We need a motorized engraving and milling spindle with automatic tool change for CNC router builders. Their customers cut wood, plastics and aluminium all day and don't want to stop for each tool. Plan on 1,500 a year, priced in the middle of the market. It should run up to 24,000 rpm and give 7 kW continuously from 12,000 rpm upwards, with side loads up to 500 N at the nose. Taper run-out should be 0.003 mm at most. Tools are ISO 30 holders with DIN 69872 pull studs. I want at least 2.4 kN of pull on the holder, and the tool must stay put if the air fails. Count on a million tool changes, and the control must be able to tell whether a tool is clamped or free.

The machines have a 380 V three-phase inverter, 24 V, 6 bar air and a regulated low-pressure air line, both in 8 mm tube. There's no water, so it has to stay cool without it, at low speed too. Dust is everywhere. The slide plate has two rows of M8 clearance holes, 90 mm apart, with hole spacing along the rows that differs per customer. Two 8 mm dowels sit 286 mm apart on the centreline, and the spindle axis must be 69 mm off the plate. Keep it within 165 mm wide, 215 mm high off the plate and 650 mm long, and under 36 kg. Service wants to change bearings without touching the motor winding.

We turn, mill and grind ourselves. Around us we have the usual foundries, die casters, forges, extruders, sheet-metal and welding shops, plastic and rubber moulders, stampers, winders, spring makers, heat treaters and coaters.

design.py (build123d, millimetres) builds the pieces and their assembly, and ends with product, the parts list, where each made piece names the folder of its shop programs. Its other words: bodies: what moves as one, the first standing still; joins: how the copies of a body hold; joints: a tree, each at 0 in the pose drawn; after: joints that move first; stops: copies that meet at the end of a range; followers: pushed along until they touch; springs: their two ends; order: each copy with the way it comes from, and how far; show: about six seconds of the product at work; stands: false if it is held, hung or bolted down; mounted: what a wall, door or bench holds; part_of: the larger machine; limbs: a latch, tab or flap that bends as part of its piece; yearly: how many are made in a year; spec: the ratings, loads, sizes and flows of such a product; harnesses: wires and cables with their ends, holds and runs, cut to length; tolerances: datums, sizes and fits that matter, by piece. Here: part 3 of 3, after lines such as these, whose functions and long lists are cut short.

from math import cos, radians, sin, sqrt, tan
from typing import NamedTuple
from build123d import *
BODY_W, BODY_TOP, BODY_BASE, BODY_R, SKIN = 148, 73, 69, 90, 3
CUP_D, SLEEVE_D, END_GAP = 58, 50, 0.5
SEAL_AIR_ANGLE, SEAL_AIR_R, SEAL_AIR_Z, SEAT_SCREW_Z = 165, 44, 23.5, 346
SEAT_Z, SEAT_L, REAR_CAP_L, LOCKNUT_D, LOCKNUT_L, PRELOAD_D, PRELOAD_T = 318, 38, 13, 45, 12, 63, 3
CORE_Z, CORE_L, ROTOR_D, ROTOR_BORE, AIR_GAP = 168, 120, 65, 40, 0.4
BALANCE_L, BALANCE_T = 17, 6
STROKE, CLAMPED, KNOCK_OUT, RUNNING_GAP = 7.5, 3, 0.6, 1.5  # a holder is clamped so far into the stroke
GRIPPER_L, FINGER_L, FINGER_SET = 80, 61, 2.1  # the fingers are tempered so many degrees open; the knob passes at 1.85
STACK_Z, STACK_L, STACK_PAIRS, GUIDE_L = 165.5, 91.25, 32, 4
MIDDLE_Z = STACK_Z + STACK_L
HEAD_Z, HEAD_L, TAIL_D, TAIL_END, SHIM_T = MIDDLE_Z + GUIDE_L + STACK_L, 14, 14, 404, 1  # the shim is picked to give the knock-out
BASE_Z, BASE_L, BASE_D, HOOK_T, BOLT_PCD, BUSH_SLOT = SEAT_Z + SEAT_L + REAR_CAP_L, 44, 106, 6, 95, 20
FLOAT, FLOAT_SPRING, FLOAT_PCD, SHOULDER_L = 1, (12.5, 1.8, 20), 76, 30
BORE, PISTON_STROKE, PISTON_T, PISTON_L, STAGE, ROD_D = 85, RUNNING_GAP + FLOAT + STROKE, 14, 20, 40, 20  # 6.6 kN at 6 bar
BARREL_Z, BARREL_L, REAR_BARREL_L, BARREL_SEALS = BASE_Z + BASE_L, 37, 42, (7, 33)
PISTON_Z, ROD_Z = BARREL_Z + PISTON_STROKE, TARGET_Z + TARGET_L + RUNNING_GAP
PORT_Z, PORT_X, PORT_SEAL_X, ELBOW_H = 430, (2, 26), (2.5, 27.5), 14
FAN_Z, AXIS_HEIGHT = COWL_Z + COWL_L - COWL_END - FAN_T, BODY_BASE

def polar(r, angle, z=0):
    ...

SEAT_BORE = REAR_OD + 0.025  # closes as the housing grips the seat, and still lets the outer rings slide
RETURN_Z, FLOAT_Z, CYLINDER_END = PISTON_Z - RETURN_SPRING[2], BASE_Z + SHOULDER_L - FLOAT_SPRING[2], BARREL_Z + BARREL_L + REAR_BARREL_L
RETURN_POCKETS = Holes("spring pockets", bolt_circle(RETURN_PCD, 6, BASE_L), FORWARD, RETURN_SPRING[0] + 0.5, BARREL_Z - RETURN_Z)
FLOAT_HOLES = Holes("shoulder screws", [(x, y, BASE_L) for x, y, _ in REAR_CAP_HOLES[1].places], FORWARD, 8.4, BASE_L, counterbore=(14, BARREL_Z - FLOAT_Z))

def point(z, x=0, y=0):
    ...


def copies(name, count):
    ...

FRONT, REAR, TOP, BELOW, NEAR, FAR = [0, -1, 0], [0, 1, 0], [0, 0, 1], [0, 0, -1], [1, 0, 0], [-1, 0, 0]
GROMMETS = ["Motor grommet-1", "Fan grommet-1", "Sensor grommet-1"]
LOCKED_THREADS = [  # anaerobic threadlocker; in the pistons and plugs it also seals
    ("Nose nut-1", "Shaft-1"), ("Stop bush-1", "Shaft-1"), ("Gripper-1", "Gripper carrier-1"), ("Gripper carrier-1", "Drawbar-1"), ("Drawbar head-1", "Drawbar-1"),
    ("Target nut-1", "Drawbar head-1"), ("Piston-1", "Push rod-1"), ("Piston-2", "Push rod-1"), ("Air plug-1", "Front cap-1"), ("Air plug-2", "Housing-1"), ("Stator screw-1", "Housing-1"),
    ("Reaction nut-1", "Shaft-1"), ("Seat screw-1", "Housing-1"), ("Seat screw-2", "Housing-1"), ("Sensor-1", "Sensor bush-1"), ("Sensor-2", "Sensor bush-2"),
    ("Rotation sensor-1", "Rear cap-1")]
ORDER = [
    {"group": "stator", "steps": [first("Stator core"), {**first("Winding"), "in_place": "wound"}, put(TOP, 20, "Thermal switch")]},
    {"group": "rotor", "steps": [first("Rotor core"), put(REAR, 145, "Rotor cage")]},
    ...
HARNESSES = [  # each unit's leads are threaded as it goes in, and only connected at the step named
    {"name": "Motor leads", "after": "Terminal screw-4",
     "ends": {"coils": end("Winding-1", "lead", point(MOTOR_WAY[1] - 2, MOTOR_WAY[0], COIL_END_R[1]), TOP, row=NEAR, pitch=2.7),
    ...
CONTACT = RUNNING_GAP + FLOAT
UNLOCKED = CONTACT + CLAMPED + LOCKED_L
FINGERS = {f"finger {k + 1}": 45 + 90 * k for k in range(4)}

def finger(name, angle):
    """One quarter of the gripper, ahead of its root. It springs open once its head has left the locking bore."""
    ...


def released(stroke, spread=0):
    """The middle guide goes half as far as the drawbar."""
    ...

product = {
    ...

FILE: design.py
    "bodies": {
        "frame": ["Housing-1"],  # the rear outer rings slide some tenths in their seat as the shaft warms
        "shaft": ["Shaft-1", "Nose nut-1", "Seal sleeve-1", "Front inner spacer-1", "Rear inner spacer-1", "Locknut-1", "Rotor core-1", "Rotor cage-1", "Guide bush-1",
                  "Stop bush-1", "Disc spring stack-1", "Reaction nut-1", *copies("Balance ring", 2), *copies("Front bearing inner ring", 2), *copies("Rear bearing inner ring", 2)],
        "middle guide": ["Middle guide-1", "Disc spring stack-2"],
        "drawbar": ["Drawbar-1", "Gripper-1", "Gripper carrier-1", "Drawbar head-1", "Setting shim-1", "Target nut-1"],
        "cylinder": ["Cylinder base-1", "Front barrel-1", "Rear barrel-1", "Rod seal-1", "Breather-1", *copies("Barrel seal", 2), *copies("Cylinder bolt", 6),
                     *copies("Return spring", 6)],
        "pistons": ["Push rod-1", *copies("Piston", 2), *copies("Piston seal", 2), *copies("Guide ring", 2)],
        "impeller": ["Fan impeller-1"],
    },
    "joins": [
        ["Stator core-1", "Housing-1", "press"], ["Rear seat-1", "Housing-1", "press"], ["Rotor core-1", "Shaft-1", "press"],  # shrunk with the outer piece hot
        *[[name, "Shaft-1", "press"] for name in copies("Balance ring", 2)], ["Labyrinth ring-1", "Front cap-1", "press"], ["Rotor cage-1", "Rotor core-1", "overmould"],
        ["Winding-1", "Stator core-1", "glue"], ["Thermal switch-1", "Winding-1", "glue"],  # laced and varnished
        *[[name, "Terminal box-1", "press"] for name in GROMMETS], *[[*pair, "glue"] for pair in LOCKED_THREADS],
    ],
    "joints": [
        {"name": "spin", "type": "hinge", "on": "frame", "moves": "shaft", "at": point(0), "axis": FRONT},
        {"name": "float", "type": "slide", "on": "frame", "moves": "cylinder", "at": point(BARREL_Z), "axis": REAR, "range": [0, FLOAT]},
        {"name": "release", "type": "slide", "on": "cylinder", "moves": "pistons", "at": point(PISTON_Z), "axis": FRONT, "range": [0, PISTON_STROKE], "after": {"float": FLOAT}},
        {"name": "draw", "type": "slide", "on": "shaft", "moves": "drawbar", "at": point(HEAD_Z), "axis": FRONT, "range": [0, STROKE]},
        {"name": "middle", "type": "slide", "on": "shaft", "moves": "middle guide", "at": point(MIDDLE_Z), "axis": FRONT, "range": [0, STROKE / 2]},
        {"name": "fan", "type": "hinge", "on": "frame", "moves": "impeller", "at": point(FAN_Z), "axis": REAR},
    ],
    "limbs": [finger(*item) for item in FINGERS.items()],
    "followers": [{"joint": "draw", "between": ["Target nut-1", "Push rod-1"], "toward": -1}],
    "stops": [
        {"joint": "float", "at": 0, "between": ["Cylinder base-1", "Rear cap-1"]}, {"joint": "float", "at": FLOAT, "between": ["Cylinder base-1", "Reaction nut-1"]},
        {"joint": "release", "at": 0, "between": ["Piston-1", "Front barrel-1"]}, {"joint": "release", "at": PISTON_STROKE, "between": ["Piston-1", "Cylinder base-1"]},
        {"joint": "draw", "at": 0, "between": ["Drawbar head-1", "Stop bush-1"]},
    ],
    "springs": [
        {"copy": "Disc spring stack-1", "from": ["shaft", point(STACK_Z)], "to": ["middle guide", point(MIDDLE_Z)]},
        {"copy": "Disc spring stack-2", "from": ["middle guide", point(HEAD_Z - STACK_L)], "to": ["drawbar", point(HEAD_Z)]},
        *[{"copy": name, "from": ["cylinder", point(RETURN_Z, x, y)], "to": ["pistons", point(PISTON_Z, x, y)]}
          for name, (x, y, _) in zip(copies("Return spring", 6), RETURN_POCKETS.places)],
        *[{"copy": name, "from": ["cylinder", point(FLOAT_Z, x, y)], "to": ["frame", point(BASE_Z + SHOULDER_L, x, y)]}
          for name, (x, y, _) in zip(copies("Float spring", 3), FLOAT_HOLES.places)],
    ],
    "order": ORDER,
    "harnesses": HARNESSES,
    "tolerances": {
        "Rear seat": {"features": [{"at": [SEAT_BORE / 2, 0, SEAT_L / 2], "size": [0, 0.008]}]},
        "Balance ring": {"features": [{"at": [ROTOR_BORE / 2, 0, BALANCE_L / 2], "size": "H7"}]},
    },
    "spec": {
        "volts": 380, "watts": 8000, "size": [BODY_W, 578, 194], "grams": 32000,
        "mates": [["Shaft-1", "ISO30 spindle", point(0), FRONT], ["Housing-1", "T-slot 10"], *[[name, "push-in 8"] for name in copies("Air elbow", 2)]],
        "work": [{"drive": "release", "by": "fluid", "out": "draw", "travel": STROKE, "newtons": 5200, "rated": 6600}],  # the discs, and a dry taper that has stuck
        "loads": [{"on": "Shaft-1", "newtons": 600, "way": NEAR, "at": point(0)}, {"joint": "spin", "newton_metres": 6.4},
                  {"in": "Front barrel-1", "bar": 6}, {"in": "Rear barrel-1", "bar": 6}],
        "flows": [
            {"of": "air", "bar": 1, "in": point(PORT_Z, PORT_X[0], BODY_TOP + 3), "out": point(SEAL_AIR_Z, *polar(CUP_D / 2 - 2, SEAL_AIR_ANGLE)[:2]), "bore": 2},
            {"of": "air", "bar": 6, "in": point(PORT_Z, PORT_X[1], BODY_TOP + 3), "out": point(ROD_Z + 2), "bore": 1.2},
        ],
    },
    "show": [
        {"move": {"spin": 1440, "fan": 1440}, "seconds": 3, "steady": True},
        {"move": {"float": FLOAT, "release": CONTACT}, "seconds": 0.3}, {"move": released(UNLOCKED), "seconds": 0.4},
        {"move": released(PISTON_STROKE, FINGER_SET), "seconds": 0.4}, {"move": released(UNLOCKED), "seconds": 0.4},
        {"move": released(CONTACT), "seconds": 0.4}, {"move": {"float": 0, "release": 0}, "seconds": 0.3},
        {"move": {"spin": 2160, "fan": 2160}, "seconds": 1.5, "steady": True},
    ],
}
